Subject: Remote vehicle for rooms we can't enter

Hello,

We run the remote-handling workshop of a nuclear utility. Several of our rooms have dose rates that keep people out, yet they need inspection, samples and simple repairs. We want a tracked vehicle with two arms for this work. Our own fitters will build and maintain it, four a year for our stations.

Passages and doorways are 1,100 mm wide. Between machine plinths up to 600 mm high they narrow to 700 mm. The base must turn on the spot in the wide parts. On the way there are single steps and sills up to 150 mm, and ramps of 20 degrees. It should drive at 0.35 m/s or more. The hoist at our access hatch lifts 350 kg.

Each arm must handle 10 kg out to 950 mm from its shoulder. The work lies between 300 mm and 2 m above the floor, up to 250 mm beyond the front of the vehicle. Typical jobs are carrying our sample cans, 74 mm across and 118 mm high, and using ordinary hand tools.

A sortie lasts about an hour. A third of it is driving, and both arms are moving for another third. Power must be on board. Our console, with its operator controls, and the room cameras already exist and are outside this order. The vehicle needs a sealed connection for the console's serial link.

If the link or the power fails, or somebody presses the stop button on the vehicle, everything must stop. The arms must stay where they are and keep hold of what they carry.

Expect dust and dripping water, and a wipe-down after each sortie. We need to be able to change batteries, electronics and motors without taking the whole machine apart.

Regards,
Head of Remote Handling

## Design

## What the rooms and the work ask

The design mass is 250 kg. The pieces add up to an estimated 286 kg, so I use that for driving and lifting. A 20 degree ramp then asks 286 × 9.81 × sin 20 = 0.96 kN, plus rolling resistance. An arm holding 10 kg at its full reach of 1.08 m puts 106 Nm on its shoulder. The same load puts 70 Nm on the elbow, 0.71 m from the grip.

## Getting over a step and still turning round

A plain pair of tracks with axles 125 mm up meets a 150 mm step above its axles and can't climb it. A fixed track 1.5 m long with raised ends could, but it can't turn in the 1.1 m passage. I choose a short base with four auxiliary tracks that tilt on the main axles, 90 degrees up and 30 down.

Tilted 5 degrees down, the tips stretch the wheelbase from 458 to 1,265 mm. At 30 degrees down they lift the hull 170 mm in front and 215 mm behind. Raised, they leave a base that turns within a circle of 946 mm. The main wheels' drums set its width, 630 mm. The drive chain runs between the two discs of each rear wheel, inside the width of the belts.

Each track motor gives 28 Nm through a 16:62 chain, about 105 Nm at the wheel. The pair pulls 2 × 105 / 0.105 = 2.0 kN, twice what the ramp asks. At 220 degrees a second the 105 mm wheel radius gives 0.40 m/s.

## Lifting the hull on its tips

With the weight over the middle of the hull, the front carries 0.535 of it: 0.535 × 286 × 9.81 × 0.36 = 540 Nm. The rear needs 586 Nm. Each self-locking worm drive gives 500 Nm rated and 750 Nm peak, so this is a lift of seconds, not a stance to drive in.

The cross shafts are 42CrMo4. At the 35 mm seats 750 Nm gives 89 MPa in torsion, before the keyseat's effect. The key is tighter: if one tip takes the whole peak, its 40 mm of flat side, 3 mm high in the hub, sees 357 MPa. Untreated C45 yields at about that, so a stronger grade must be laid down for these keys. Both tips should be set down together, but a step met askew loads one first.

## A column that lifts and turns

With the shoulders fixed at 945 mm, an arm touches 2 m only 0.25 m ahead of its shoulder, still above the vehicle. Fixed at 1,150 mm, it would reach both the lowest and the highest work 250 mm beyond the front, but only stretched out straight, with 6 mm to spare. A 250 mm lift brings the shoulders from 945 to 1,195 mm, and the grip then reaches 0.31 m beyond the front.

The ram is an 80 × 70 mm stainless tube in two lined bushes, 152 mm apart at their middles. At full height its foot is still 25 mm below the lower bush. With both arms straight ahead, their loads alone tilt it with 20 × 9.81 × 1.02 = 200 Nm, or 1.3 kN on each bush: 0.55 MPa. A 5 mm lead screw driven with 4 Nm lifts 1.5 kN at 30% efficiency. Arms, head and load come to an estimated 1.0 kN, before the bushes' friction.

The column turns 170 degrees each way with 98 Nm. On the ramp the two loads ask 68 Nm. It also lets the arms stay in line with the passage while the base turns beneath them.

## Keeping the motors out of the forearm

Forearm roll, the wrist's two axes and the grip need four servos of 1.4 kg. At the wrist, with the load at 950 mm, they would add 5.6 × 9.81 × 0.77 = 42 Nm to the load's 93. That is 135 Nm, against the shoulder servo's 129. I put them on a boom behind the shoulder, where they act as a counterweight. A chain from the elbow keeps the boom parallel to the forearm.

They pull 2 mm steel ropes. A drum of 36 mm pitch diameter turns 15.5 Nm into 860 N. The cards limit the peak to 1,000 N, about a quarter of the rope's 3.9 kN. Each drum is split, so that a hook spanner can wind up the slack. On the wrist's and the forearm's drums that goes to 9.4 Nm, or 520 N in both strands. The wrist's four strands alone then pull the forearm upward with 2.1 kN, so its lower bearing has angular contact.

The elbow servo gives 84 Nm. At its 100 Nm limit the 11-tooth sprocket pulls 4.4 kN, a quarter of the chain's strength.

## Shoulder gears that would overload their motors

At 129 Nm the pitch wheel's teeth push with 1.9 kN, but the gearhead bears only 1.5 kN radially. A bracket therefore carries the shaft beyond the pinion and takes about two thirds of the force. The fold and roll pinions have brackets of the same kind. Wheels and pinions are case-hardened 16MnCr5.

The fold hinge swings each shoulder down by up to 75 degrees. Its worst load is a raised arm, folded out by 60 degrees and rolled outward with the elbow slightly bent. At full reach the 10 kg then hang 1.11 m outboard of the hinge and ask 109 Nm, and the arm itself an estimated 35 Nm. That is just over the 140 Nm rated; the peak is 210 Nm.

## Tongs for a can and a spanner

The jaws stay parallel and open 90 mm, which leaves 8 mm on each side of a can. The grip rope is held to 780 N, and about three quarters reaches the pull rod. That gives at least 150 N a jaw, so 10 kg needs a friction coefficient of 0.33, which the rubber pads should give. A wet load has no margin against falling, so each jaw has a groove across its face, just above the pad, to hold a collar on heavy loads. The collar is 3 mm thick and stands out 4 mm, of which 2 mm pass the pad and 2 mm lie in the groove, which is 3 mm deep. On a load as wide as a can that leaves 4 of the 8 mm. The jaws sink 2.4 mm as they close over those last 4 mm, so the groove is 8 mm wide. It holds a load that hangs below the tongs; with the tongs level, friction alone keeps the load from sliding out sideways. A thrust bearing at the rod lets the tongs roll without twisting the rope.

## Four a year

Patterns and moulds don't pay at this number. Frame sides, deck and walls are laser-cut 12 mm aluminium 6061-T6, with the rear axle's seats and the turn motor's pilot bored afterwards. Arm housings are milled from solid and round parts turned. Loaded arm parts such as the roll spindle and rope drums are 7075-T6. The front axle and the track drives slide 4 mm each way in slots, to tension the main belts and their chains. Motors, gearheads, bearings, belts and bevel gears are bought.

## Power, stop and cables

Two 12 V, 75 Ah batteries sit at the ends. A sealed box on each side holds its track amplifier, a 48 V converter and the cards.

The stop button or the link's watchdog opens two contactors and a relay in each box. The relays cut the brakes' supply directly, so spring brakes hold arms and tongs whatever a controller does.

Four cable trunks rise through the column. Loops below it follow the turn, and coils inside its bellows follow the lift. No wire runs along a forearm.

## Building and servicing it

The frame closes round the axles and their drives. Column, batteries, tracks and boxes follow, then the arms, built aside.

Batteries slide out at the ends once their clamps are off and the screws at their sides are slackened. Cards lie behind the box lids. The roll servo comes out through a plug in the front of its housing, with the ropes left in place.

## Check against the brief

The model that follows doesn't have a housing for the switchgear yet, nor tilt motors that come off their gearboxes. These two, the grade of the cross shafts' keys, the dose test and the points left open below hold up its release.

- **Passage, 1,100 mm:** met. The base turns in 946 mm, and the arms span about 945 mm when straight ahead and unrolled.
- **Plinths, 700 mm:** met at 630 mm, with the arms carried above 600 mm.
- **Steps of 150 mm:** the geometry allows it; to be tested, since the tilt drives work above their rating.
- **Ramp and speed:** met on pull and at 0.40 m/s. Stability on the ramp with loaded arms is to be tested. There the tips must lie level as outriggers, so a tilt sensor on the link card stops the tracks if the hull tilts by 5 degrees while any tip is raised above level. Lowered tips don't stop them, as a step tilts the hull just as far. A command over the serial link frees them, or a stuck tip would strand the vehicle; the console needs a control for it.
- **Hoist, 350 kg:** met by the 286 kg estimate; to be weighed. Four eye bolts take the slings.
- **10 kg at 950 mm:** the load asks 93 of the shoulder pitch's 129 Nm, and up to 70 of the arm roll's 88 and the elbow's 84. The arm's own weight, which the boom partly balances, has still to be added. At full reach the fold needs an estimated 144 Nm, over its 140 rated, so the controller must keep a loaded arm out of that pose; that limit isn't in the model yet. The forearm roll needs 18 of its 19 Nm with the wrist bent. The wrist is at its limit: bent by 85 degrees it needs 18 Nm for the load and 12 Nm against the grip rope, of 31 Nm rated, before the tongs' own weight. To be tested.
- **Working height:** met, from 240 mm with the upper arm level to 2 m at 0.31 m beyond the front, tips raised. Work 300 mm up and 250 mm beyond the front lies 0.92 m from the lowered shoulder, within the reach of 1.08 m.
- **Cans and tools:** the opening is met; grip on wet cans, and on heavy wet loads with the tongs level, is to be tested. Please tell me whether your heavy loads can be given the collar.
- **One hour:** driving takes 17 Ah and the arms 20 Ah of a nominal 75; to be tested, as lead batteries give less at this rate.
- **Stop and serial link:** provided; the stop circuit is to be tested on each vehicle.
- **Water and wiping:** the side boxes and most ball bearings are sealed, but ropes, chain and elbow are exposed. To be tested. The motors with their brakes, and the isolator, have no protection class yet; they must be specified as sealed. The stop relies on the stop button's contacts and the switchgear, which both lie in an open frame. The button is therefore of a kind that is sealed behind the panel too, with its cable cast in. Missed for the switchgear: it needs a housing with sealed entries for its nine cables, and the room for this has to be worked out.
- **Exchange of parts:** met for batteries and cards. The rope servos also need their ropes slackened and reset. For the track and lift motors, the column and deck are first lifted off together. The turn motor's bonded pinion covers its screws and must be pulled first, and a pitch servo comes out only with the arm off its shoulder block. A fold motor needs the arm off the head, as the fold wheel covers two of its screws. An elbow servo comes off with its tail plate. Missed for the two tilt drives: each encloses a cross shaft that is held between the frame sides, so the frame has to be opened. Their motors must unscrew from gearboxes that stay on the shafts, and come out below. Each has 49 mm to slide back before it meets the other gearbox, and nothing lies under it; a flange whose screws can be reached from below has still to be worked out.

I accept some limits. The elbow loses range when the arm is rolled, and a deep fold restricts shoulder pitch. The plain bronze idlers and the wrist's friction take an estimated 15 to 30% of a rope servo's pull, so an operator will feel contact only coarsely. The dose that the on-board electronics survive is not established. A vehicle that dies in a room may draw people in after it, so I need the dose of a sortie and the number of sorties from you, and the electronics must be tested to the sum.

design.py (build123d, millimetres) builds the pieces and their assembly, and ends with product, the parts list, where each made piece names the folder of its shop programs. Its other words: bodies: what moves as one, the first standing still; joins: how the copies of a body hold; joints: a tree, each at 0 in the pose drawn; loops: pins that close a linkage; couples: gears, screws, belts and cables; springs: their two ends; cables: drawn only; order: each copy with the way it comes from, and how far; show: about six seconds of the product at work; slings: cloth or cord fast to two bodies; yearly: how many are made in a year; spec: the ratings, loads, sizes and flows of such a product; drives: what moves each axis; tools: tool points with their payload. Part 1 of 6:

FILE: design.py
import functools
import math
from collections import defaultdict, namedtuple
from contextlib import contextmanager
from itertools import accumulate

from build123d import *


# ---------------------------------------------------------------- sizes
# x is the robot's left, -y its front. Pairs are (from, to).

# Frame
PLATE = 12
FRAME_IN = 134
FRAME_OUT = FRAME_IN + PLATE
TOWER_Y = 165
TRAY_Z = (188, 200)
DECK_Z = (528, 540)
NOSE_Y, TRAY_END = 352, 357
CROSS_BAR_Y, CROSS_BAR_Z = (122, 152), (56, 68)
BATTERY = (260, 173, 203)
BATTERY_Y = (TOWER_Y + 1, TOWER_Y + 1 + BATTERY[1])
BATTERY_LEDGE, LEDGE_X = (5, 12), 105
POST_X, POST_Y, POST_H, POST_CLAMP_D = 112, 200, 20, 27  # battery posts
BOX_X, BOX_Y, BOX_Z = (250, 310), 345, (255, 530)
BOX_SHEET, BRIDGE_SHEET = 2, 4
BRIDGE_Y, BRIDGE_LEG, BRIDGE_TOPS = 95, 40, (526, 330)  # lower bridge

# Tracks
AXLE_Y, AXLE_Z = 229, 125
WHEEL_R, WHEEL_BARS, WHEEL_WALL, WHEEL_WINDOW = 105, 18, 12, 22
MAIN_BELT_X, AUX_BELT_X = (227, 315), (163, 213)
BELT_BAND, BELT_CLEAT = 8, 12
LUG = (12, 18, 8)  # along the belt, across it, high
DISC_T, CAGE_L, CAGE_RING = 6, 27.5, 5.5
TAKE_UP = 4  # each way, of the front axle and of each track drive
ROLLER_R, ROLLER_Z, ROLLER_PITCH = 38, 58, 88
DRIVE_Y, DRIVE_Z, RAISED_D = 39.5, 155, 92  # 191.9 from the rear axle, as 82 links ask
TIP_R = 95
FLIPPER_X = (149, 161)
FLIPPERS = {"front": (360, (138, 222)), "rear": (450, (180, 264))}  # to the tip wheel, to the rollers
BLOCK_T = 12  # tension blocks
STUB_REACH = 27  # from a stub axle's foot to the middle of its wheel
WORM_X, WORM_W = 38, 128  # a tilt motor's axis; the width of its gearbox
Chain = namedtuple("Chain", "pitch roller inside width height tooth")
TRACK_CHAIN, ELBOW_CHAIN = Chain(9.525, 6.35, 5.72, 13, 8.2, 5), Chain(12.7, 8.51, 7.75, 17, 11.8, 7)  # ISO 606 06B-1 and 08B-1
DRIVE_TEETH, WHEEL_TEETH, ELBOW_TEETH = 16, 62, 11

# Column
TURN_GEARS = (4, 54, 17)  # module, wheel, pinion
RING_Z, CUFF_D, CUFF_H = (543, 573), 180, 14
TURN_MOTOR_ANGLE = 121
SLEW = (110, 210, 24)
SLEW_CIRCLES = (132, 186)
SLEEVE_D, SLEEVE_TOP = 104, 762
RAM_D, RAM_BORE, RAM_Z = 80, 70, (335, 812)
KEY_Z = 695
LIFT_BASE_Z, LIFT_BEARINGS_Z = (249, 274), (264, 282)
LIFT_LEAD = 5
BELLOWS_D, BELLOWS_ROOT, BELLOWS_FOLDS = 198, 166, 18
FLANGE_TOP = 828

# Head and shoulders: y is backward, z counts from the shoulder axis
SHOULDER_Z, SHOULDER_Y, SHOULDER_X = 975, 55, 318
HEAD_W, HEAD_TOP, HEAD_FRONT, HEAD_FOOT = 55, 71, -55, 36
FOLD_X, FOLD_GEARS = 115, (2, 41, 17)
HINGE_R, HINGE_T, HINGE_IN = 47, 14, (10, 116)
BLOCK_X, BLOCK_HALF = (-30, 47), 42  # from the fold axis
PITCH_GEARS, ROLL_GEARS = (1.5, 97, 19), (1.5, 84, 24)
PITCH_RANGE, ROLL_RANGE, OVERRUN = (-90, 105), (-45, 45), 3  # the stops lie so far beyond each end
FOLD_RANGE = (0, 75)  # the controller keeps the shoulder off the top flange: beyond 60 it holds the pitch under 60, beyond 70 from -10 to 50
GEAR_W = 12
BARREL_D, BARREL_HALF = 100, 65
HOUSING_IN = FOLD_X + BLOCK_X[1] + 3 + GEAR_W - SHOULDER_X  # the housing's inner face, from the arm's axis

# Arm: the upper arm points to -y, the forearm hangs to -z
UPPER_ARM, ELBOW_OFFSET, FOREARM = 370, 80, 530
TUBE_D, TUBE_BORE = 65, 59
SPINDLE_D, SPINDLE_BORE = 70, 62
COLLAR_D, COLLAR_FLATS, COLLAR_END = 98, 87, 130
FORK_IN, FORK_HALF, FORK_BEVEL = 40, 37.5, 7  # elbow frame: inside half width, half height
FORK_BASE_Y = (215, 255)
GUIDE_Y = UPPER_ARM - 95
TAIL_Y, TAIL_BASE_Y = 135, (80, 98)
CHEEK_X = (29, 39)
IDLER_D, ROPE_D = 36, 2
IDLER_BORE, IDLER_W, WRAP_BORE, WRAP_W, IDLER_PLAY = 15, 3.5, 22, 4.95, 0.05
BOOM_MOTORS = ((72, 108), (140, 108))
BOOM_PLATE_X, BOOM_SPACERS, BOOM_PILLARS = (52, 60), ((100, 50), (64, 50)), ((134, 64), (106, 137))
BOOM_SCREW = 8  # through the spacers: its grip holds a motor plate against the ropes' pull
# The elbow's range by the arm's outward roll, with straight lines between. The controller holds it, and so keeps the boom's servos off shoulder and head
ELBOW_RANGES = {-45: (-15, 132), -10: (-30, 132), 15: (-78, 132), 45: (-78, 90)}
DRUM_D, WRIST_DRUM_D, ROLL_DRUM_D = 36, 52, 53
KNUCKLE_ARC, KNUCKLE_Z = ((-35, -45), 81.5), (-89, -45)
DEFLECT_AT = (-ELBOW_OFFSET + IDLER_D / 2, 10)
FOREARM_D, FOREARM_BORE = 50, 44
WRIST_R, WRIST_STEM, WRIST_SOCKET = 30, 86, 23
BEVEL = (2, 18)

# Tongs: they point to -z and open along x
CRANK_AT, LINK_AT, LINK_L, LINK_W, LINK_T = (20, -92), (34, -78), 58, 10, 11
SHUT_ANGLE, OPENING = -9, 90
CRANK_LEVER = 30
TONG_T, FINGER_L, PAD_T = 20, 48, 2
PAD_Z, COLLAR_GROOVE_Z, COLLAR_GROOVE_D = (-47.5, -24), (-24, -16), 3  # on a jaw; the groove takes a collar 3 thick that stands 4 out of its load
SPANNER_T, CAN = 6, (74, 118)

COLUMN_ANGLE = 55
POSES = {"right": (100, -22, -4, -9, -24, -114, SPANNER_T), "left": (-57.5, -21, 85, -29, 22, 4, CAN[0])}

RUN = 0.04  # play of a running fit, taken off the shaft
SPIGOT = 0.1  # play of a large spigot
SLIDE = 0.3  # play of a spigot in a laser-cut slot
BOND = 0.03  # play of a seat that is set with retaining compound
TIGHT = 0.01  # interference of a light press fit
LEAD = 0.5  # lead-in chamfer
BEND_R = 1.25  # inside radius of a bend, in thicknesses

# ISO metric threads, coarse but for M32: pitch, clearance hole, cap head, hex key. Screws are 8.8 or better, and are set with medium thread locker
THREADS = {3: (0.5, 3.4, 5.5, 2.5), 4: (0.7, 4.5, 7, 3), 5: (0.8, 5.5, 8.5, 4), 6: (1, 6.6, 10, 5), 8: (1.25, 9, 13, 6), 10: (1.5, 11, 16, 8), 12: (1.75, 13.5, 18, 10), 32: (1.5, 33, 48, 24)}
# Ball bearings to ISO 15: bore, outside, width
BEARINGS = {"3201": (12, 32, 15.9), "6004": (20, 42, 12), "6006": (30, 55, 13), "6007": (35, 62, 14), "6810": (50, 65, 7), "6814": (70, 90, 10), "6908": (40, 62, 12), "7810": (50, 65, 7), "7905": (25, 42, 9)}
STOCK_BEARINGS = ("6004",)
# Parallel keys to DIN 6885, by shaft: width, height, depth in the shaft. They are tight in P9 seats, and drawn at their nominal width
KEYS = {14: (5, 5, 3), 17: (5, 5, 3), 20: (6, 6, 3.5), 35: (10, 8, 5), 40: (12, 8, 5)}
# The face of a 62 mm planetary gearhead: body, pilot, bolt circle, shaft
MOTOR_D, MOTOR_PILOT, MOTOR_CIRCLE, MOTOR_SHAFT = 62, 40, 52, 14

ALU, ALU_HARD, ALU_SHEET = "aluminium 6061-T6", "aluminium 7075-T6", "aluminium 5052-H32"
STEEL, ALLOY, STAINLESS, BRONZE = "mild steel S235", "alloy steel 42CrMo4", "stainless steel 303", "phosphor bronze"
CASE_STEEL, CASE_DEPTH = "case-hardening steel 16MnCr5", 0.3  # 42CrMo4 is used as sold, at 30 HRC
BRIGHT, BLACK, DARK, GREY, LIGHT = "aluminium", "black paint", "dark grey paint", "grey paint", "#dcdcd8 paint"

X, Y, Z = Vector(1, 0, 0), Vector(0, 1, 0), Vector(0, 0, 1)

# ---------------------------------------------------------------- features


def sin(angle):
    return math.sin(math.radians(angle))


def cos(angle):
    return math.cos(math.radians(angle))


def middle(pair):
    return (pair[0] + pair[1]) / 2


def span(pair):
    return pair[1] - pair[0]


def centres(gears):
    return gears[0] * (gears[1] + gears[2]) / 2


def circle_of(count, d, start=0, about=(0, 0)):
    return [(about[0] + d / 2 * cos(start + 360 * k / count), about[1] + d / 2 * sin(start + 360 * k / count)) for k in range(count)]


def grid(first, second):
    return [(a, b) for a in first for b in second]


def about(centres_, points):
    return [(u + a, v + b) for u, v in centres_ for a, b in points]


def at_x(x, points):
    return [(x, a, b) for a, b in points]


def at_y(y, points):
    return [(a, y, b) for a, b in points]


def at_z(z, points):
    return [(a, b, z) for a, b in points]


def on(point, out=Z, across=None):
    """A place at the point whose z is out; its x is across, or else the first of X and Y that is square to out."""
    out = Vector(out).normalized()
    first = Vector(across or (Y if abs(out.X) > 0.9 else X))
    return Plane(point, x_dir=first - out * first.dot(out), z_dir=out).location


def side_at(x):
    """The sketch plane (y, z) at x; it extrudes toward +x."""
    return Plane.YZ.offset(x)


def front_at(y):
    """The sketch plane (x, z) at y; it extrudes toward -y."""
    return Plane.XZ.offset(-y)


def top_at(z):
    return Plane.XY.offset(z)


def outline(*corners):
    """A polygon in the open sketch; a third number rounds that corner."""
    face = Face(Wire.make_polygon([c[:2] for c in corners]))
    for corner in corners:
        if len(corner) == 3:
            face = face.fillet_2d(corner[2], [face.vertices().sort_by_distance((*corner[:2], 0))[0]])
    add(face if face.normal_at().Z > 0 else -face)


def both_sides(half):
    """The corners of an outline that is symmetric about its second axis, from those of one half."""
    return [*half, *[(-c[0], *c[1:]) for c in reversed(half) if c[0]]]


def tangents(circles):
    """The straight runs of a band round circles (u, v, r) that follow each other anticlockwise: start, end, outward angle."""
    runs = []
    for (u0, v0, r0), (u1, v1, r1) in zip(circles, [*circles[1:], circles[0]]):
        angle = math.degrees(math.atan2(v1 - v0, u1 - u0) - math.acos((r0 - r1) / math.hypot(u1 - u0, v1 - v0)))
        runs.append(((u0 + r0 * cos(angle), v0 + r0 * sin(angle)), (u1 + r1 * cos(angle), v1 + r1 * sin(angle)), angle))
    return runs


def wrapped(circles, grow=0):
    """The face inside a taut band round the circles."""
    circles = [(u, v, r + grow) for u, v, r in circles]
    runs, edges = tangents(circles), []
    for (u, v, r), (_, arrive, before), (leave, end, after) in zip(circles, [runs[-1], *runs], runs):
        turn_by = (after - before + 1e-6) % 360
        if turn_by > 1e-3:
            edges.append(Edge.make_three_point_arc(arrive, (u + r * cos(before + turn_by / 2), v + r * sin(before + turn_by / 2)), leave))
        edges.append(Edge.make_line(leave, end))
    return Face(Wire(edges))


def block(xs, ys, zs, mode=Mode.ADD):
    with Locations((middle(xs), middle(ys), middle(zs))):
        Box(abs(span(xs)), abs(span(ys)), abs(span(zs)), mode=mode)


def rod(d, start, way, length, mode=Mode.ADD):
    add(Solid.make_cylinder(d / 2, length, Plane(on(start, way))), mode=mode)


def revolved(profile):
    return Solid.revolve(Face(Wire.make_polygon([(r, 0, z) for r, z in profile])), 360, Axis.Z)


def turn(outside, inside=(), edge=LEAD):
    """Revolves steps (d, from, to) about z, less the steps of the bore, and chamfers the outer corners. A step (d0, d1, from, to) is a cone."""
    corners = lambda steps: [c for s in steps for c in ((s[0] / 2, s[-2]), (s[-3] / 2, s[-1]))]
    points = corners(outside) + corners(inside or [(0, outside[0][-2], outside[-1][-1])])[::-1]
    points = [Vector(*p) for p, before in zip(points, [points[-1], *points]) if p != before]
    profile = []
    for before, here, after in zip([points[-1], *points], points, [*points[1:], points[0]]):
        come, go = here - before, after - here
        if edge and here.X and come.normalized().cross(go.normalized()).Z > 0.99 and min(come.length, go.length) > 2.9 * edge:
            profile += [here - come.normalized() * edge, here + go.normalized() * edge]
        else:
            profile.append(here)
    add(revolved([(p.X, p.Y) for p in profile]))


def sink(points, out, profile):
    """Cuts a hole of that profile (d, depth) at each point; out points out of the face, or gives that direction for a point."""
    tool = revolved([(0, -profile[0][1]), *[(d / 2, -depth) for d, depth in profile], *([(0, -profile[-1][1])] if profile[-1][0] else [])])
    add([on(p, out(p) if callable(out) else out) * tool for p in points], mode=Mode.SUBTRACT)


def drill(points, out, d, depth):
    sink(points, out, [(d, 0), (d, depth)])


def ream(points, out, d, depth):
    """An H7 hole for a pin."""
    drill(points, out, d, depth)


def clear(points, out, m, depth):
    drill(points, out, THREADS[m][1], depth)


def countersink(points, out, m, depth, hole=None):
    """For an ISO 10642 head."""
    hole = hole or THREADS[m][1]
    sink(points, out, [(2.24 * m, 0), (hole, (2.24 * m - hole) / 2), (hole, depth)])


def counterbore_d(m):
    return math.ceil(THREADS[m][2] + 0.5)


def counterbore(points, out, m, depth, head=None):
    d = counterbore_d(m)
    sink(points, out, [(d, 0), (d, head or m), (THREADS[m][1], head or m), (THREADS[m][1], depth)])


def tap(points, out, m, depth):
    """A blind thread, drilled three pitches deeper."""
    pitch = THREADS[m][0]
    core, deep = m - pitch, depth + 3 * pitch
    sink(points, out, [(m, 0), (m, depth), (core, depth), (core, deep), (0, deep + 0.3 * core)])


def tap_through(points, out, m, depth):
    drill(points, out, m, depth)


def seat(points, out, d, depth, beyond=None):
    """An H7 bore with its lead-in; beyond (d, depth) is the smaller hole behind its shoulder."""
    sink(points, out, [(d + 2 * LEAD, 0), (d, LEAD), (d, depth), *([(beyond[0], depth), beyond] if beyond else [])])


def slots(points, width):
    """Take-up slots along the first axis of the open sketch."""
    with Locations(points):
        SlotCenterToCenter(2 * TAKE_UP, width, mode=Mode.SUBTRACT)


def stop_groove(r, angles, width):
    """The face that a stop pin sweeps at radius r."""
    ends = lambda radius: [polar(radius, a) for a in (angles[0], middle(angles), angles[1])]
    outer, inner = ends(r + width / 2), ends(r - width / 2)
    tips = [tuple(Vector(polar(r, a)) + Vector(polar(width / 2, a + way))) for a, way in zip(angles, (-90, 90))]
    arcs = (outer, (outer[2], tips[1], inner[2]), inner[::-1], (inner[0], tips[0], outer[0]))
    return Face(Wire([Edge.make_three_point_arc(*arc) for arc in arcs]))


def radial(point):
    return Vector(*tuple(point)[:2], 0)


def key_seat(shaft, zs):
    """The seat of a parallel key, on the +x side of a shaft along z."""
    width, _, depth = KEYS[shaft]
    with BuildSketch(side_at(shaft / 2 - depth)) as slot:
        with Locations((0, middle(zs))):
            SlotOverall(span(zs), width, rotation=90)
    extrude(slot.sketch, depth + 1, mode=Mode.SUBTRACT)


def keyway_top(shaft):
    return shaft / 2 + KEYS[shaft][1] - KEYS[shaft][2] + 0.3


def keyway(shaft, zs):
    """The keyway of a hub along z, on its +x side."""
    block((0, keyway_top(shaft)), (-KEYS[shaft][0] / 2, KEYS[shaft][0] / 2), zs, Mode.SUBTRACT)


def polar(r, angle):
    return (r * cos(angle), r * sin(angle))


def backlash(module):
    return 0.06 * module


def involute_teeth(module, teeth):
    """The face of a 20 degree spur gear, with a tooth on +x."""
    r = module * teeth / 2
    base, root, tip = r * cos(20), r - 1.25 * module, r + module
    rolled = lambda radius: math.degrees(math.tan(a := math.acos(min(base / radius, 1))) - a)
    half = lambda radius: 90 / teeth - math.degrees(backlash(module) / 2 / r) + rolled(r) - rolled(radius)
    low, edges = max(base, root), []
    flank, blend = (low, (low + tip) / 2, tip), 0.45 * module * (low > root + 0.5 * module)
    in_root = lambda angle: (root + blend * (1 - sin(angle)), half(low) + math.degrees(blend * (1 - cos(angle)) / root))
    for k in range(teeth):
        a = 360 * k / teeth
        for way in (-1, 1):
            edges.append(Edge.make_three_point_arc(*[polar(v, a + way * half(v)) for v in flank]))
            if root < low:
                edges.append(Edge.make_line(polar(root + blend, a + way * half(low)), polar(low, a + way * half(low))))
            if blend:
                edges.append(Edge.make_three_point_arc(*[polar(v, a + way * w) for v, w in map(in_root, (0, 45, 90))]))
        edges.append(Edge.make_line(polar(tip, a - half(tip)), polar(tip, a + half(tip))))
        edges.append(Edge.make_line(polar(root, a + in_root(90)[1]), polar(root, a + 360 / teeth - in_root(90)[1])))
    return Face(Wire(edges))


def cut_teeth(module, teeth, zs):
    """Hobs the rim of a turned blank."""
    with BuildSketch(top_at(zs[0])) as gaps:
        Circle(module * (teeth / 2 + 2))
        add(involute_teeth(module, teeth), mode=Mode.SUBTRACT)
    extrude(gaps.sketch, span(zs), mode=Mode.SUBTRACT)


def tip_d(module, teeth):
    return module * (teeth + 2)


def chain_r(chain, teeth):
    return chain.pitch / 2 / sin(180 / teeth)


def sprocket_d(chain, teeth):
    return round(2 * chain_r(chain, teeth) + 5, 1)


def roller_gaps(chain, teeth):
    """The gaps of a sprocket: a roller's seat, and flanks that open from it."""
    r, seat_r, opens, flank = chain_r(chain, teeth), chain.roller / 2 + 0.15, 25 + 45 / teeth, 0.8 * chain.roller
    ends = [(r - seat_r * sin(opens), way * seat_r * cos(opens)) for way in (1, -1)]
    tops = [(u + flank * cos(opens), v + math.copysign(flank * sin(opens), v)) for u, v in ends]
    gap = Face(Wire([Edge.make_three_point_arc(ends[0], (r - seat_r, 0), ends[1]), *Wire.make_polygon([ends[1], tops[1], tops[0], ends[0]], close=False).edges()]))
    return [Rot(0, 0, 360 * k / teeth) * gap for k in range(teeth)]


def cut_sprocket(chain, teeth, zs):
    with BuildSketch(top_at(zs[0])) as gaps:
        add(roller_gaps(chain, teeth))
    extrude(gaps.sketch, span(zs), mode=Mode.SUBTRACT)


def channel_section(us, vs, t):
    """A U of sheet in the open sketch: its back at vs[0], its legs ending at vs[1]."""
    (u0, u1), (back, end), r = us, vs, BEND_R * t
    inner = back + math.copysign(t, end - back)
    outline((u0, end), (u0, back, r + t), (u1, back, r + t), (u1, end), (u1 - t, end), (u1 - t, inner, r), (u0 + t, inner, r), (u0 + t, end))


# ---------------------------------------------------------------- the list of pieces

PIECES, MAKERS = {}, {}


def made(name, material, finish, **more):
    def enter(maker):
        PIECES[name] = {"folder": name.lower().replace(" ", "_"), "material": material, "finish": finish, **more}
        MAKERS[name] = maker
        return maker

    return enter


def bought(name, what, **more):
    def enter(maker):
        PIECES[name], MAKERS[name] = {"bought": what, **more}, maker
        return maker

    return enter


def threads_at(points, out, m, depth):
    return [{"male": False, "d": m, "pitch": THREADS[m][0], "from": list(p), "to": list(Vector(p) - out * depth)} for p in points]


# ---------------------------------------------------------------- standard parts


def hex_socket(flats, top, depth):
    with BuildSketch(top_at(top)) as socket:
        RegularPolygon(flats / 2, 6, major_radius=False)
    extrude(socket.sketch, -depth, mode=Mode.SUBTRACT)


def shank(m, length):
    return [(0, -length), (0.4 * m, -length), (m / 2, 0.1 * m - length)]


def make_cap_screw(m, length):
    r = THREADS[m][2] / 2
    with BuildPart() as p:
        add(revolved([*shank(m, length), (m / 2, 0), (r, 0), (r, 0.9 * m), (r - 0.1 * m, m), (0, m)]))
        hex_socket(THREADS[m][3], m, 0.55 * m)
    return p.part


def make_countersunk_screw(m, length):
    with BuildPart() as p:
        add(revolved([*shank(m, length), (m / 2, -0.62 * m), (1.12 * m, 0), (0, 0)]))
        hex_socket(0.62 * m, 0, 0.44 * m)
    return p.part


def make_button_screw(m, length):
    with BuildPart() as p:
        add(revolved([*shank(m, length), (m / 2, 0), (0.95 * m, 0), (0.95 * m, 0.1 * m), (0.75 * m, 0.37 * m), (0.4 * m, 0.55 * m), (0, 0.55 * m)]))
        hex_socket(0.62 * m, 0.55 * m, 0.33 * m)
    return p.part


def make_set_screw(m, length):
    with BuildPart() as p:
        add(revolved([*shank(m, length), (m / 2, 0), (0, 0)]))
        hex_socket(m / 2, 0, 0.45 * m)
    return p.part


SCREWS = {"Cap screw": ("ISO4762", make_cap_screw), "Countersunk screw": ("ISO10642", make_countersunk_screw), "Button screw": ("ISO7380", make_button_screw), "Set screw": ("ISO4026", make_set_screw)}
CAP, SUNK, BUTTON, GRUB = SCREWS


def make_ring(outside, bore, width, edge=0):
    with BuildPart() as p:
        turn([(outside, 0, width)], [(bore, 0, width)] if bore else (), edge)
    return p.part


def make_key(shaft, length):
    """It lies in a shaft along z from z = 0, on the +x side."""
    width, height, depth = KEYS[shaft]
    with BuildPart() as p:
        with BuildSketch(side_at(shaft / 2 - depth)):
            with Locations((0, length / 2)):
                SlotOverall(length, width, rotation=90)
        extrude(amount=height)
    return p.part


@bought("Nut M8", "ISO4032 M8")
def make_nut():
    with BuildPart() as p:
        with BuildSketch():
            RegularPolygon(6.5, 6, major_radius=False)
            Circle(4, mode=Mode.SUBTRACT)
        extrude(amount=6.8)
    return p.part


bought("Washer M8", "ISO7089 M8")(lambda: make_ring(16, 8.4, 1.6))
CLINCH_HOLE = 8.7


@bought("Clinch nut M6", "CLINCH M6")
def make_clinch_nut():
    with BuildPart() as p:
        turn([(CLINCH_HOLE, -0.9, 0), (11, 0, 4)], [(6, -0.9, 4)], 0)
    return p.part


def make_grommet(hole, bore, length, flange):
    """A rubber sleeve that is squeezed into its hole; its flange lies on z = 0."""
    with BuildPart() as p:
        turn([(hole + 0.3, -length, 0), (flange, 0, 1.5)], [(bore, -length, 1.5)], 0)
    return p.part


def race_d(size):
    bore, outside, _ = BEARINGS[size]
    return bore + 0.32 * (outside - bore)


def make_bearing_ring(size, inner):
    """The balls are drawn as a band on the inner ring, which runs in the outer ring's track."""
    (bore, outside, width), race = BEARINGS[size], race_d(size)
    track, (a, b) = (race + outside) / 2, (0.3 * width, 0.7 * width)
    with BuildPart() as p:
        if size in STOCK_BEARINGS:
            turn([(race if inner else outside, 0, width)], [(bore if inner else race + 0.5, 0, width)], 0.3)
        elif inner:
            turn([(race, 0, a), (track, a, b), (race, b, width)], [(bore, 0, width)], 0.3)
        else:
            turn([(outside, 0, width)], [(race + 0.5, 0, a - 0.01), (track + 0.02, a - 0.01, b + 0.01), (race + 0.5, b + 0.01, width)], 0.3)
    return p.part


for size, (bore, outside, width) in BEARINGS.items():
    listed = size in STOCK_BEARINGS
    sold_as = f"BEARING {size}" if listed else f"sealed ball bearing {size}-2RS, {bore} x {outside} x {width}"
    weight = lambda a, b: {} if listed else {"material": "bearing steel 100Cr6", "finish": "steel", "grams": round((a * a - b * b) * width * 0.0048)}
    bought(f"Bearing {size} inner ring", sold_as, **weight(race_d(size) + 2, bore))(functools.partial(make_bearing_ring, size, True))
    bought(f"Bearing {size} outer ring", sold_as, **weight(outside, race_d(size) + 2))(functools.partial(make_bearing_ring, size, False))

MOTOR_HOLES = circle_of(4, MOTOR_CIRCLE, 45)
SOCKET_UP, SOCKET_R, PLUG_R = 13, MOTOR_D / 2, (25, 47)  # from a motor's end to its socket; from its axis to the socket's end, and to the ends of a plug on it
PINION_FOOT = 3.5  # from a motor's face to its pinion
PINION_END, FOLD_PINION_END, FOLD_SHAFT = 23.5, 31.5, 17
JOURNAL, PINION_GAP = (12, 8), 1  # the outboard bearing's diameter and length; from a pinion's end to its bracket

# key_from is None where a square-ended key fills the pinion
Motor = namedtuple("Motor", "sold_as length grams reach key_from shaft socket journal", defaults=(MOTOR_SHAFT, 0, False))
ABSOLUTE = "power-off brake and multi-turn absolute encoder (RS-485, no battery)"
ARM_SERVO = f"flat brushless servo motor 48 V 300 W, 7 A, 12 A peak, planetary 36:1, 26 Nm rated, 45 Nm peak, 1500 N radial, 2250 N peak, with {ABSOLUTE}"
WITH_JOURNAL = f"; its shaft ends in a ground journal {JOURNAL[0]} x {JOURNAL[1]}"
GEARMOTORS = {
    "Arm servo": Motor(ARM_SERVO + WITH_JOURNAL, 106, 1900, PINION_END, None, socket=10, journal=True),
    "Pitch servo": Motor(ARM_SERVO + WITH_JOURNAL, 106, 1900, PINION_END, None, socket=55, journal=True),
    "Rope servo": Motor(f"flat brushless servo motor 48 V 150 W, 3.5 A, 7 A peak, planetary 36:1, 15.5 Nm rated, 31 Nm peak, 1500 N radial, with {ABSOLUTE}", 94, 1400, 44, 11),
    "Fold motor": Motor(f"geared DC motor 48 V 60 W, 1.7 A, planetary 720:1, 60 Nm rated, 90 Nm peak, 1500 N radial, 2250 N peak, with {ABSOLUTE}{WITH_JOURNAL}", 130, 2100, FOLD_PINION_END, None, FOLD_SHAFT, journal=True),
    "Turn motor": Motor(f"geared DC motor 48 V 60 W, 1.7 A, planetary 280:1, 32 Nm rated, 50 Nm peak, with limit switches in its leads, {ABSOLUTE}", 140, 2200, 45, 16),
    "Lift motor": Motor(f"geared DC motor 48 V 150 W, 3.5 A, planetary 10:1, 4 Nm rated, 8 Nm peak, with limit switches in its leads, {ABSOLUTE}", 108, 1900, 30, 6),
}


def at_socket(motor, r):
    """The point so far from a motor's axis, in line with its socket."""
    return (*polar(r, motor.socket), SOCKET_UP - motor.length)


def make_gearmotor(motor):
    """Face at z = 0, shaft toward +z. Gearhead, motor, then brake and encoder under the end cap, with a keyed M12 socket."""
    with BuildPart() as p:
        cap = 26 - motor.length
        turn([(MOTOR_D - 14, -motor.length, cap), (MOTOR_D, cap, -42), (MOTOR_D - 1.5, -42, -40), (MOTOR_D, -40, 0), (MOTOR_PILOT - 0.05, 0, 3)])
        rod(12, at_socket(motor, 0), (*polar(1, motor.socket), 0), SOCKET_R)
        drill([(0, 0, 3)], Z, motor.shaft + RUN, 23)
        tap(at_z(0, MOTOR_HOLES), Z, 5, 11)
    return p.part


def make_motor_shaft(motor):
    d, (width, height, depth) = motor.shaft, KEYS[motor.shaft]
    shoulder = motor.key_from - 1 if motor.key_from else PINION_FOOT
    with BuildPart() as p:
        journal = [(JOURNAL[0], motor.reach, motor.reach + PINION_GAP + JOURNAL[1] + LEAD)] * motor.journal
        turn([(d, -19.95, 3.05), (d + 3, 3.05, shoulder), (d - BOND, shoulder, motor.reach), *journal])
        if motor.key_from:
            add(Pos(0, 0, motor.key_from) * make_key(d, motor.reach - motor.key_from - 1))
        else:
            block((d / 2 - depth, d / 2 - depth + height), (-width / 2, width / 2), (shoulder, motor.reach))
    return p.part


for name, motor in GEARMOTORS.items():
    socket_thread = {"male": True, "d": 12, "pitch": 1, "from": list(at_socket(motor, SOCKET_R)), "to": list(at_socket(motor, PLUG_R[0] - 1))}
    bought(name, motor.sold_as, finish="black paint", grams=motor.grams, threads=[*threads_at(at_z(0, MOTOR_HOLES), Z, 5, 11), socket_thread])(functools.partial(make_gearmotor, motor))
    bought(f"{name} shaft", motor.sold_as, finish="steel", grams=round(0.0065 * motor.shaft**2 * (motor.reach + 20)))(functools.partial(make_motor_shaft, motor))


@bought("Motor plug", "angled hybrid plug M12x1, keyed, with cord grip", finish="black plastic", grams=20, threads=[{"male": False, "d": 12, "pitch": 1, "from": [0, 0, 0], "to": [0, 0, SOCKET_R - PLUG_R[0]]}])
def make_motor_plug():
    """Its cord leaves along the motor."""
    with BuildPart() as p:
        turn([(16, 0, span(PLUG_R))])
        drill([(0, 0, 0)], -Z, 12, SOCKET_R - PLUG_R[0])
    return p.part


def motor_seat(centre, out, depth):
    """Pilot bore and screw holes for a gearhead's face; centre and out are on the side of the screws' heads."""
    seat([Vector(centre) - out * depth], -out, MOTOR_PILOT, depth)
    countersink([(on(centre, out) * Pos(*p)).position for p in MOTOR_HOLES], out, 5, depth)


def make_pinion(gears, width, shaft=MOTOR_SHAFT, hub=0):
    """It slides onto its motor's keyed shaft, up to the shoulder, and is set with retaining compound."""
    module, _, teeth = gears
    with BuildPart() as p:
        turn([(2 * shaft, 0, hub)] * bool(hub) + [(tip_d(module, teeth), hub, width)], [(shaft, 0, width)], 0.3)
        cut_teeth(module, teeth, (hub, width))
        keyway(shaft, (0, width))
    return p.part


BRACKET_NOSE, BRACKET_ROOM, BRACKET_BUSH = 9.5, 20, JOURNAL[0] + 2  # its radius round the bush; its radius clear of the pinion
BRACKET_SCREWS = [hole for hole in MOTOR_HOLES if hole[0] < 0]
BRACKET_PINS, BRACKET_PIN = [(-6, -28), (-6, 28)], (5, 16)


def bracket_arm(pinion_end, wall):
    """From the wall that carries a motor to the two faces of its bracket's arm."""
    return pinion_end - wall + PINION_GAP, pinion_end - wall + PINION_GAP + JOURNAL[1]


def pinion_bracket(pinion_end, wall, screws=BRACKET_SCREWS, pins=BRACKET_PINS):
    """It carries the shaft's journal beyond the pinion, and so takes two thirds of the teeth's force off the gearhead. It stands on z = 0
    with the wheel toward +x; two dowels centre it, and screws of the motor hold it."""
    arm = bracket_arm(pinion_end, wall)
    bosses = sorted([(*s, 8) for s in screws] + [(*pin, 6) for pin in pins], key=lambda boss: -boss[1])
    with BuildPart() as p:
        with BuildSketch():
            add(wrapped([(0, 0, BRACKET_NOSE), *bosses]))
        extrude(amount=arm[1])
        with BuildSketch():
            Circle(BRACKET_ROOM)
        extrude(amount=arm[0], mode=Mode.SUBTRACT)
        seat([(0, 0, arm[1])], Z, BRACKET_BUSH, JOURNAL[1])
        countersink(at_z(arm[1], screws), Z, 5, arm[1])
        ream(at_z(0, pins), -Z, BRACKET_PIN[0] + 2 * TIGHT, arm[1])
    return p.part


def bush(name, kind, bore, outside, length, flange=None):
    """It stands on z = 0; a flange (diameter, thickness) lies there too, within its length."""
    def make_bush():
        with BuildPart() as p:
            body = outside + 2 * TIGHT
            turn([(flange[0], 0, flange[1]), (body, flange[1], length)] if flange else [(body, 0, length)], [(bore + RUN, 0, length)], 0.3)
        return p.part

    sizes = f"{bore} x {outside} x {length}" + (f" with flange {flange[0]} x {flange[1]}" if flange else "")
    bought(name, kind.format(sizes), material=BRONZE, finish="bronze")(make_bush)


SINTERED, LINED = "sintered bronze bush {}, ISO 2795", "PTFE-lined wrapped bronze bush {}, ISO 3547"
bush("Bracket bush", LINED, JOURNAL[0], BRACKET_BUSH, JOURNAL[1])


# ---------------------------------------------------------------- frame

AXLE_HOUSING_HOLES = circle_of(4, 84, 45)
DRIVE_HOLES = circle_of(4, 68, 45)
MAIN_ROLLERS = [(k * ROLLER_PITCH, ROLLER_Z) for k in (-1, 0, 1)]
TRAY_SCREWS = [(y, middle(TRAY_Z)) for y in (190, 325)]
TRAY_DOWELS = [(y, middle(TRAY_Z)) for y in (205, 340)]  # they take the tilt drive's reaction
PLATE_DOWEL, DOWEL_PROUD, DOWEL_HOLE = (6, 20), 8, 9  # it stands so far proud, in a blind hole so deep inside a plate
WALL_SCREWS = [(TOWER_Y - PLATE / 2, z) for z in (230, 365, 500)]
DECK_SCREWS = grid((-FRAME_IN - PLATE / 2, FRAME_IN + PLATE / 2), (-60, 60))
EYE_BOLTS = grid((-118, 118), (PLATE / 2 - TOWER_Y, TOWER_Y - PLATE / 2))
BRIDGE_SCREWS = [(y, -25) for y in (-70, 70)]
BATTERY_BOLT = (285, 365)
AXLE_FLANGE, AXLE_SPIGOT, DRIVE_SPIGOT = 106, 62, 42
JACK_Y, JACK_SCREWS = 8 + AXLE_FLANGE / 2 - AXLE_Y, (-17, 17)
SIDE_WINDOWS = [(0, 378, 240, 64), (0, 238, 240, 64)]  # y, z and size
HARNESS_HOLES = [(y, 455) for y in (-24, 24)]
# Grommets: hole, bore, flange
HARNESS_GROMMET, LEAD_GROMMET = (41, 38, 45), (16, 12, 20)
TRUNK_GROMMET = (13, 10.2, 14.6)
HUB_GROMMET, ARM_GROMMET = (22, 19, 23), (18, 14, 21)
WORM_SCREWS = grid((-48, 48), (AXLE_Y - 36, AXLE_Y + 36))
CLAMP_SCREWS = [(x, TRAY_END - 7) for x in (-95, 0, 95)]
CROSS_BAR_SCREWS = [(y, middle(CROSS_BAR_Z)) for y in (CROSS_BAR_Y[0] + 7, CROSS_BAR_Y[1] - 7)]
PANEL = (194, (412, 524))
PANEL_SCREWS = grid((-89, 89), (420, 516))
LEAD_HOLES = [(x, 420) for x in (-POST_X, POST_X)]
SWITCHGEAR_SCREWS = grid((-75, 75), (250, 340))


def fore_and_aft(points):
    return [(way * y, z) for way in (-1, 1) for y, z in points]


def frame_side(way):
    """The front axle and the track drive slide in slots, to tension the main track and its chain."""
    out, face = X * way, way * FRAME_OUT
    with BuildPart() as p:
        with BuildSketch(side_at(way * FRAME_IN)):
            outline(*both_sides([(110, 36, 20), (175, 68, 30), (275, 68, 50), (300, 150, 30), (NOSE_Y, TRAY_Z[0] - 4, 5), (NOSE_Y, 224, 5), (332, 236, 20), (305, 403, 25), (TOWER_Y, 403, 6), (TOWER_Y, DECK_Z[0])]))
            slots([(-AXLE_Y, AXLE_Z)], AXLE_SPIGOT + SLIDE)
            slots([(DRIVE_Y, DRIVE_Z)], DRIVE_SPIGOT + SLIDE)
            slots(about([(DRIVE_Y, DRIVE_Z)], DRIVE_HOLES), THREADS[6][1])
            for y, z, *size in SIDE_WINDOWS:
                with Locations((y, z)):
                    RectangleRounded(*size, 15, mode=Mode.SUBTRACT)
        extrude(amount=way * PLATE)
        seat([(way * FRAME_IN, AXLE_Y, AXLE_Z)], -out, AXLE_SPIGOT, PLATE)
        tap_through(at_x(face, about(fore_and_aft([(AXLE_Y, AXLE_Z)]), AXLE_HOUSING_HOLES)), out, 8, PLATE)
        countersink(at_x(face, fore_and_aft(TRAY_SCREWS + WALL_SCREWS)), out, 6, PLATE)
        ream(at_x(way * FRAME_IN, fore_and_aft(TRAY_DOWELS)), -out, PLATE_DOWEL[0] + 2 * TIGHT, DOWEL_HOLE)
        countersink(at_x(face, fore_and_aft([BATTERY_BOLT])), out, 8, PLATE, hole=8)
        countersink(at_x(face, CROSS_BAR_SCREWS + [(JACK_Y + PLATE / 2, AXLE_Z + z) for z in JACK_SCREWS]), out, 5, PLATE)
        clear(at_x(face, MAIN_ROLLERS), out, 12, PLATE)
        clear(at_x(face, [(y, top + z) for top in BRIDGE_TOPS for y, z in BRIDGE_SCREWS]), out, 6, PLATE)
        drill(at_x(face, HARNESS_HOLES), out, HARNESS_GROMMET[0], PLATE)
        tap(at_z(DECK_Z[0], [s for s in DECK_SCREWS if s[0] * way > 0]), Z, 6, 15)
    return p.part


@made("Left frame side", ALU, DARK)
def make_left_frame_side():
    return frame_side(1)


@made("Right frame side", ALU, DARK)
def make_right_frame_side():
    with BuildPart() as p:
        add(mirror(make_left_frame_side(), Plane.YZ, mode=Mode.PRIVATE))
    return p.part


@made("Cross bar", ALU, BRIGHT)
def make_cross_bar():
    """It ties the sides together behind the rollers, and shields the rear worm drive from below."""
    with BuildPart() as p:
        block((-FRAME_IN, FRAME_IN), CROSS_BAR_Y, CROSS_BAR_Z)
        for way in (-1, 1):
            tap(at_x(way * FRAME_IN, CROSS_BAR_SCREWS), X * way, 5, 11)
    return p.part


JACK_OUT = 9  # from the frame side to the jack screw


@made("Jack block", STEEL, "blackened steel")
def make_jack_block():
    """Its screw pushes the front axle's housing forward."""
    with BuildPart() as p:
        block((0, 2 * JACK_OUT), (-25, 25), (0, PLATE))
        tap_through([(JACK_OUT, 0, PLATE)], Z, 8, PLATE)
        tap([(0, y, PLATE / 2) for y in JACK_SCREWS], -X, 5, 10)
    return p.part


TRAY_RECESS = (17, 6.5)  # width and depth, for a button head on its washer


@made("Tray", ALU, DARK)
def make_tray():
    """It carries a battery. The worm drive hangs under it in slots, and so follows its axle."""
    with BuildPart() as p:
        block((-FRAME_IN, FRAME_IN), (TOWER_Y - PLATE, TRAY_END), TRAY_Z)
        with BuildSketch(top_at(TRAY_Z[0])):  # room for the track gearboxes, and a window
            with Locations([(way * FRAME_IN, TOWER_Y - PLATE) for way in (-1, 1)]):
                RectangleRounded(120, 36, 6)
            with Locations((0, 260)):
                RectangleRounded(56, 110, 15)
        extrude(amount=PLATE, mode=Mode.SUBTRACT)
        for width, depth in (TRAY_RECESS, (THREADS[8][1], PLATE)):
            with BuildSketch(top_at(TRAY_Z[1])):
                with Locations(WORM_SCREWS):
                    SlotCenterToCenter(2 * TAKE_UP, width, rotation=90)
            extrude(amount=-depth, mode=Mode.SUBTRACT)
        tap_through(at_z(TRAY_Z[1], CLAMP_SCREWS), Z, 5, PLATE)
        for way in (-1, 1):
            tap(at_x(way * FRAME_IN, TRAY_SCREWS), X * way, 6, 15)
            ream(at_x(way * FRAME_IN, TRAY_DOWELS), X * way, PLATE_DOWEL[0] - 2 * TIGHT, PLATE_DOWEL[1] - DOWEL_PROUD)
    return p.part


@made("Tower wall", ALU, DARK)
def make_tower_wall():
    """The notch in its foot hooks over the battery's inner ledge."""
    with BuildPart() as p:
        with BuildSketch(front_at(TOWER_Y)):
            with Locations((0, middle((TRAY_Z[1], DECK_Z[0])))):
                Rectangle(2 * FRAME_IN, DECK_Z[0] - TRAY_Z[1])
            with Locations((0, middle(PANEL[1]))):
                RectangleRounded(160, 84, 10, mode=Mode.SUBTRACT)
            with Locations((0, TRAY_Z[1])):
                RectangleRounded(2 * LEDGE_X + 6, 2 * BATTERY_LEDGE[1] + 0.4, 2, mode=Mode.SUBTRACT)
        extrude(amount=PLATE)
        tap_through(at_y(TOWER_Y, PANEL_SCREWS), Y, 4, PLATE)
        tap_through(at_y(TOWER_Y, SWITCHGEAR_SCREWS), Y, 5, PLATE)
        drill(at_y(TOWER_Y, LEAD_HOLES), Y, LEAD_GROMMET[0], PLATE)
        tap(at_z(DECK_Z[0], [e for e in EYE_BOLTS if e[1] > 0]), Z, 8, 21)
        for way in (-1, 1):
            tap(at_x(way * FRAME_IN, WALL_SCREWS), X * way, 6, 15)
    return p.part


SWITCH_HOLES = {"Stop button": (64, 22.5), "Isolator": (18, 22.5), "Link socket": (-27, 22.5)}  # x, bore: 22 mm panel devices


def panel(switches):
    with BuildPart() as p:
        with BuildSketch(front_at(TOWER_Y + BOX_SHEET)):
            with Locations((0, middle(PANEL[1]))):
                RectangleRounded(PANEL[0], span(PANEL[1]), 3)
        extrude(amount=BOX_SHEET)
        clear(at_y(TOWER_Y + BOX_SHEET, PANEL_SCREWS), Y, 4, BOX_SHEET)
        for x, d in switches:
            drill([(x, TOWER_Y + BOX_SHEET, middle(PANEL[1]))], Y, d, BOX_SHEET)
    return p.part


@made("Front panel", ALU_SHEET, "light grey paint")
def make_front_panel():
    return panel([])


@made("Switch panel", ALU_SHEET, "light grey paint")
def make_switch_panel():
    return panel(SWITCH_HOLES.values())


TURN_MOTOR_AT = polar(centres(TURN_GEARS), TURN_MOTOR_ANGLE)
SLEW_HOLES = [circle_of(8, d, 22.5) for d in SLEW_CIRCLES]


@made("Deck", ALU, BRIGHT)
def make_deck():
    with BuildPart() as p:
        with BuildSketch(top_at(DECK_Z[0])):
            RectangleRounded(2 * FRAME_OUT, 2 * TOWER_Y + 4, 4)
            Circle(81, mode=Mode.SUBTRACT)
        extrude(amount=PLATE)
        countersink(at_z(DECK_Z[1], SLEW_HOLES[1]), Z, 8, PLATE)
        countersink(at_z(DECK_Z[1], DECK_SCREWS), Z, 6, PLATE)
        clear(at_z(DECK_Z[1], EYE_BOLTS), Z, 8, PLATE)
        motor_seat((*TURN_MOTOR_AT, DECK_Z[1]), Z, PLATE)
    return p.part


@bought("Eye bolt", "rotating eye bolt M8x30, grade 80, 300 kg in any direction", material=ALLOY, finish="steel", threads=[{"male": True, "d": 8, "pitch": 1.25, "from": [0, 0, 0], "to": [0, 0, -30]}])
def make_eye_bolt():
    with BuildPart() as p:
        turn([(8, -30, 0), (16, 0, 6)])
        with Locations(on((0, 0, 18), Y)):
            Torus(12, 4)
    return p.part


@bought("Battery", "sealed lead battery 12 V 75 Ah, BCI Group 24, with hold-down ledges", finish="white plastic", grams=19500)
def make_battery():
    with BuildPart() as p:
        with BuildSketch(top_at(TRAY_Z[1])):
            with Locations((0, middle(BATTERY_Y))):
                RectangleRounded(*BATTERY[:2], 8)
        extrude(amount=BATTERY[2] - 8)
        block((-LEDGE_X, LEDGE_X), (BATTERY_Y[0] - BATTERY_LEDGE[0] + 1, BATTERY_Y[1] + BATTERY_LEDGE[0] - 1), (TRAY_Z[1], TRAY_Z[1] + BATTERY_LEDGE[1]))
    return p.part


@bought("Battery lid", PIECES["Battery"]["bought"], finish="dark grey plastic", grams=1000)
def make_battery_lid():
    top = TRAY_Z[1] + BATTERY[2]
    with BuildPart() as p:
        with BuildSketch(top_at(top - 8)):
            with Locations((0, middle(BATTERY_Y))):
                RectangleRounded(*BATTERY[:2], 8)
        extrude(amount=12)
        block((-70, 70), (POST_Y - 12, POST_Y + 34), (top, top + 12))  # vent cover
        block((-115, 115), (275, 305), (top, top + 8))  # carrying strap
        for way in (-1, 1):  # SAE posts
            rod(17, (way * POST_X, POST_Y, top), Z, POST_H + 4)
    return p.part


bought("Post clamp", "insulated clamp for an SAE battery post; those on plus hold a 200 A fuse", finish="black plastic", grams=35)(lambda: make_ring(POST_CLAMP_D, 17, POST_H - 4, 1))
THRUST_THREAD = {"male": True, "d": 8, "pitch": 1.25, "from": [0, 0, 0], "to": [0, 0, -PLATE]}
bought("Thrust screw", "set screw M8x16 with a nylon pad", finish="steel", grams=4, threads=[THRUST_THREAD])(lambda: make_set_screw(8, FRAME_OUT - BATTERY[0] / 2))


@made("Battery clamp", ALU, GREY)
def make_battery_clamp():
    """It stands on its heel, so that its screws draw its lip down on the battery's ledge."""
    foot, ledge = TRAY_Z[1], TRAY_Z[1] + BATTERY_LEDGE[1]
    with BuildPart() as p:
        with BuildSketch(side_at(1 - FRAME_IN)):
            lip, step, heel = BATTERY_Y[1] + 0.5, BATTERY_Y[1] + BATTERY_LEDGE[0] - 0.5, TRAY_END - 3
            outline((step, foot + 1), (heel, foot + 1), (heel, foot), (TRAY_END, foot), (TRAY_END, foot + 24), (lip, foot + 24), (lip, ledge), (step, ledge))
        extrude(amount=2 * FRAME_IN - 2)
        clear(at_z(foot + 24, CLAMP_SCREWS), Z, 5, 24)
    return p.part


# ---------------------------------------------------------------- side boxes

LID_POSTS = grid((14 - BOX_Y, -115, 115, BOX_Y - 14), (BOX_Z[0] + 12, BOX_Z[1] - 12))
BOX_CORNER = (BEND_R + 1) * BOX_SHEET + 0.5
LID_FRAME_T, LID_FRAME_W, LID_EDGE = 4, 18, 7
LID_POST_L = span(BOX_X) - 2 * BOX_SHEET - LID_FRAME_T
LID_ROWS = (12, 5)
LID_SCREWS = [
    ((BOX_Y - LID_EDGE) * (2 * i / (LID_ROWS[0] - 1) - 1), BOX_Z[0] + LID_EDGE + (span(BOX_Z) - 2 * LID_EDGE) * j / (LID_ROWS[1] - 1))
    for i, j in grid(*map(range, LID_ROWS))
    if i in (0, LID_ROWS[0] - 1) or j in (0, LID_ROWS[1] - 1)
]
CARD = (160, 100, 1.6)  # Eurocard, IEC 60297
CARD_HOLES = grid((5 - CARD[0] / 2, CARD[0] / 2 - 5), (5 - CARD[1] / 2, CARD[1] / 2 - 5))
CARD_PLACES = [(-235, 450), (-235, 335), (0, 370)]
CARD_SUPPLY, CARD_LOADS, CARD_PLUG_PITCH, CARD_BUS = 30, -12, 17, ((25, 43), (50, 43))  # two plugs along the +x edge, and the bus in and out
CARD_STOP = (-5, 44)  # a servo card's plug for the stop relay
SERVO_PEGS = [(CARD[0] / 2 - 6.7, CARD_LOADS + way * 23.1) for way in (-1, 1)]  # Molex Mini-Fit Jr., 24 ways
LINK_PLUGS = [(CARD[0] / 2 - 4.7, CARD_LOADS + row * CARD_PLUG_PITCH) for row in (-1, 0, 1)]  # Molex Micro-Fit 3.0: 2 x 2, 2 x 3 and 1 x 4 ways
LINK_PEGS = LINK_PLUGS[:2] + about(LINK_PLUGS[2:], [(0, way * 2.35) for way in (-1, 1)])
STANDOFF_L = 12

UNIT_END, UNIT_H = -75, 42  # from a power unit's place to its terminals
UNIT_PLACES = {"Track amplifier": (235, 335), "Converter": (235, 450)}
UNIT_HOLES = grid((-60, 60), (0,))
GUARD_PLACES, GUARD_HOLES, GUARD_UNIT = {"Stop relay": (-55, 281), "Brake chopper": (55, 281)}, grid((-30, 30), (0,)), (90, 32, 40)
UNIT_SCREWS = about(UNIT_PLACES.values(), UNIT_HOLES) + about(GUARD_PLACES.values(), GUARD_HOLES)
# All cables enter a box through one sealed frame, each in a hole of its own (y, z, diameter)
ENTRY_Z, ENTRY_WINDOW, ENTRY_FRAME, ENTRY_SQUEEZE = HARNESS_HOLES[0][1], (80, 34), (112, 50, 14), 1.6
ENTRY_SCREWS = about([(0, ENTRY_Z)], grid((-49, 49), (-16, 16)))
ENTRY_KIT = "split cable entry frame IP65, 112 x 50, with its gasket, slit rubber inserts and four M4 nuts"
BOTH_ENTRIES = {"plus": (25, 465, 10), "minus": (33, 456, 10), "track": (29, 445, 9), "bus": (-20, 466, 4), "relay": (-20, 444, 5), "trunk 0": (-30, 461, 10), "trunk 1": (-30, 449, 10)}
ENTRIES = {
    "right": BOTH_ENTRIES | {"button": (16, 462, 5), "link": (16, 455, 5), "coils": (16, 448, 5)},
    "left": BOTH_ENTRIES | {"turn": (17, 459, 6), "front tilt": (17, 451, 6), "rear tilt": (-17, 451, 6), "lift": (-17, 459, 6)},
}
DRAINS, DRAIN_HOLE = grid((middle(BOX_X),), (-305, 305)), 8


@made("Box bridge", ALU_SHEET, "light grey paint")
def make_box_bridge():
    with BuildPart() as p:
        with BuildSketch(front_at(BRIDGE_Y)):
            channel_section((FRAME_OUT, BOX_X[0]), (0, -BRIDGE_LEG), BRIDGE_SHEET)
        extrude(amount=2 * BRIDGE_Y)
        for x, out in ((FRAME_OUT, -X), (BOX_X[0], X)):
            drill(at_x(x, BRIDGE_SCREWS), out, CLINCH_HOLE, BRIDGE_SHEET)
    return p.part


@made("Box pan", ALU_SHEET, "light grey paint")
def make_box_pan():
    """Back, top, bottom and ends of a side box. Sealant closes its corners and beds its lid, and is not drawn."""
    t, back = BOX_SHEET, BOX_X[0] + BOX_SHEET
    corner = BOX_CORNER
    with BuildPart() as p:
        with BuildSketch(Plane((0, corner - BOX_Y, 0), x_dir=Z, z_dir=Y)):
            channel_section(BOX_Z, (BOX_X[0], BOX_X[1] - t), t)
        extrude(amount=2 * (BOX_Y - corner))
        with BuildSketch(Plane((0, 0, BOX_Z[1] - corner), x_dir=Y, z_dir=-Z)):
            channel_section((-BOX_Y, BOX_Y), (BOX_X[0], BOX_X[1] - t), t)
        extrude(amount=span(BOX_Z) - 2 * corner)
        clear(at_x(back, LID_POSTS), X, 4, t)
        clear(at_x(back, [(y, top + z) for top in BRIDGE_TOPS for y, z in BRIDGE_SCREWS]), X, 6, t)
        with BuildSketch(side_at(BOX_X[0])):
            with Locations((0, ENTRY_Z)):
                RectangleRounded(*ENTRY_WINDOW, 3)
        extrude(amount=t, mode=Mode.SUBTRACT)
        clear(at_x(back, ENTRY_SCREWS), X, 4, t)
        drill(at_z(BOX_Z[0], DRAINS), -Z, DRAIN_HOLE, t)
        drill(at_x(back, about(CARD_PLACES, CARD_HOLES)), X, 4.2, t)
        clear(at_x(back, UNIT_SCREWS), X, 4, t)
    return p.part


@bought("Entry frame", ENTRY_KIT, finish="black plastic", grams=55, threads=threads_at(at_x(BOX_X[0], ENTRY_SCREWS), X, 4, 10))
def make_entry_frame():
    with BuildPart() as p:
        with BuildSketch(side_at(BOX_X[0])):
            with Locations((0, ENTRY_Z)):
                RectangleRounded(*ENTRY_FRAME[:2], 5)
                RectangleRounded(*ENTRY_WINDOW, 3, mode=Mode.SUBTRACT)
        extrude(amount=-ENTRY_FRAME[2])
        tap_through(at_x(BOX_X[0], ENTRY_SCREWS), X, 4, ENTRY_FRAME[2])
    return p.part


def make_entry_seal(side):
    """The split frame closes round it and squeezes it on the cables, which it seals and grips."""
    with BuildPart() as p:
        with BuildSketch(side_at(BOX_X[0])):
            with Locations((0, ENTRY_Z)):
                RectangleRounded(*[size + 2 * ENTRY_SQUEEZE for size in ENTRY_WINDOW], 3 + ENTRY_SQUEEZE)
        extrude(amount=-ENTRY_FRAME[2])
        for y, z, d in ENTRIES[side].values():
            drill([(BOX_X[0], y, z)], X, d, ENTRY_FRAME[2])
    return p.part


for side in ENTRIES:
    bought(f"{side.title()} entry seal", ENTRY_KIT, material="rubber EPDM", finish="black rubber")(functools.partial(make_entry_seal, side))


@bought("Drain valve", f"one-way rubber drain valve for a hole of {DRAIN_HOLE}", material="rubber EPDM", finish="black rubber")
def make_drain_valve():
    """Its lips open only outward."""
    with BuildPart() as p:
        turn([(DRAIN_HOLE + 0.3, -BOX_SHEET, 0), (13, 0, 1.5), (8, 3, 1.5, 8)], [(5, -BOX_SHEET, 1.5), (5, 0.4, 1.5, 7.5), (0, 7.5, 8)], 0)
    return p.part


@made("Box lid", ALU_SHEET, LIGHT)
def make_box_lid():
    with BuildPart() as p:
        with BuildSketch(side_at(BOX_X[1] - BOX_SHEET)):
            with Locations((0, middle(BOX_Z))):
                RectangleRounded(2 * BOX_Y, span(BOX_Z), 2)
        extrude(amount=BOX_SHEET)
        clear(at_x(BOX_X[1], LID_SCREWS), X, 3, BOX_SHEET)
    return p.part


@made("Lid frame", ALU_SHEET, BRIGHT)
def make_lid_frame():
    """It stands on the spacers in the pan's mouth, and takes the lid's screws."""
    face, size = BOX_X[1] - BOX_SHEET, (2 * (BOX_Y - BOX_SHEET) - 1, span(BOX_Z) - 2 * BOX_SHEET - 1)
    with BuildPart() as p:
        with BuildSketch(side_at(face - LID_FRAME_T)):
            with Locations((0, middle(BOX_Z))):
                RectangleRounded(*size, 2)
                RectangleRounded(*[v - 2 * LID_FRAME_W for v in size], 6, mode=Mode.SUBTRACT)
        extrude(amount=LID_FRAME_T)
        countersink(at_x(face, LID_POSTS), X, 4, LID_FRAME_T)
        tap_through(at_x(face, LID_SCREWS), X, 3, LID_FRAME_T)
    return p.part


@bought("Lid spacer", f"hexagon spacer M4 x {LID_POST_L}, female both ends", material="brass C360", finish="nickel", threads=threads_at([(0, 0, 0)], -Z, 4, 10) + threads_at([(0, 0, LID_POST_L)], Z, 4, 10))
def make_lid_spacer():
    with BuildPart() as p:
        with BuildSketch():
            RegularPolygon(4, 6, major_radius=False)
        extrude(amount=LID_POST_L)
        tap([(0, 0, 0)], -Z, 4, 10)
        tap([(0, 0, LID_POST_L)], Z, 4, 10)
    return p.part


bought("Standoff", f"STANDOFF M3x{STANDOFF_L}")(lambda: make_ring(4.2, 3, STANDOFF_L))


def card(pegs):
    with BuildPart() as p:
        with BuildSketch():
            Rectangle(*CARD[:2])
        extrude(amount=CARD[2])
        drill(at_z(CARD[2], CARD_HOLES), Z, 3.2, CARD[2])
        drill(at_z(CARD[2], pegs), Z, 3, CARD[2])
    return p.part


@made("Servo card", "FR4", "green")
def make_servo_card():
    """Four three-phase bridges."""
    return card(SERVO_PEGS)


@made("Link card", "FR4", "green")
def make_link_card():
    """Serial link, watchdog, stop relay and tilt sensor."""
    return card(LINK_PEGS)


def make_finned_unit(length, width):
    """A boxed power unit on z = 0, with fins, and a terminal strip at its -x end."""
    end, fins = UNIT_END + length, (width - 5) // 20
    with BuildPart() as p:
        block((UNIT_END + 12, end), (-width / 2, width / 2), (0, UNIT_H - 14))
        block((UNIT_END, UNIT_END + 12), (-40, 40), (0, 16))
        for k in range(-fins, fins + 1):
            block((UNIT_END + 20, end), (10 * k - 1.5, 10 * k + 1.5), (UNIT_H - 14, UNIT_H))
        tap(at_z(0, UNIT_HOLES), -Z, 4, 8)
    return p.part


for name, sold_as, size, grams in (
    ("Track amplifier", "four-quadrant DC servo amplifier 24 V, 25 A, 50 A peak, with brake output", (150, 95), 900),
    ("Converter", "two-way DC-DC converter 24 V to 48 V, 30 A, 60 A peak", (175, 110), 1500),
):
    bought(name, sold_as, finish=BLACK, grams=grams, threads=threads_at(at_z(0, UNIT_HOLES), -Z, 4, 8))(functools.partial(make_finned_unit, *size))


def make_guard_unit():
    """A small boxed unit on z = 0, with terminals at its ends and on its top."""
    length, width, height = GUARD_UNIT
    with BuildPart() as p:
        block((-length / 2, length / 2), (-width / 2, width / 2), (0, height - 16))
        block((14 - length / 2, length / 2 - 14), (-width / 2, width / 2), (height - 16, height))
        tap(at_z(0, GUARD_HOLES), -Z, 4, 8)
    return p.part


for name, sold_as, finish, grams in (
    ("Stop relay", "safety relay, coil 24 V 1.2 W, four force-guided NO paths 60 V DC 2 A", "yellow plastic", 150),
    ("Brake chopper", "braking chopper, on at 52 V, with its resistor of 3 ohms: 50 W, 900 W for 2 s", BLACK, 260),
):
    bought(name, sold_as, finish=finish, grams=grams, threads=threads_at(at_z(0, GUARD_HOLES), -Z, 4, 8))(make_guard_unit)
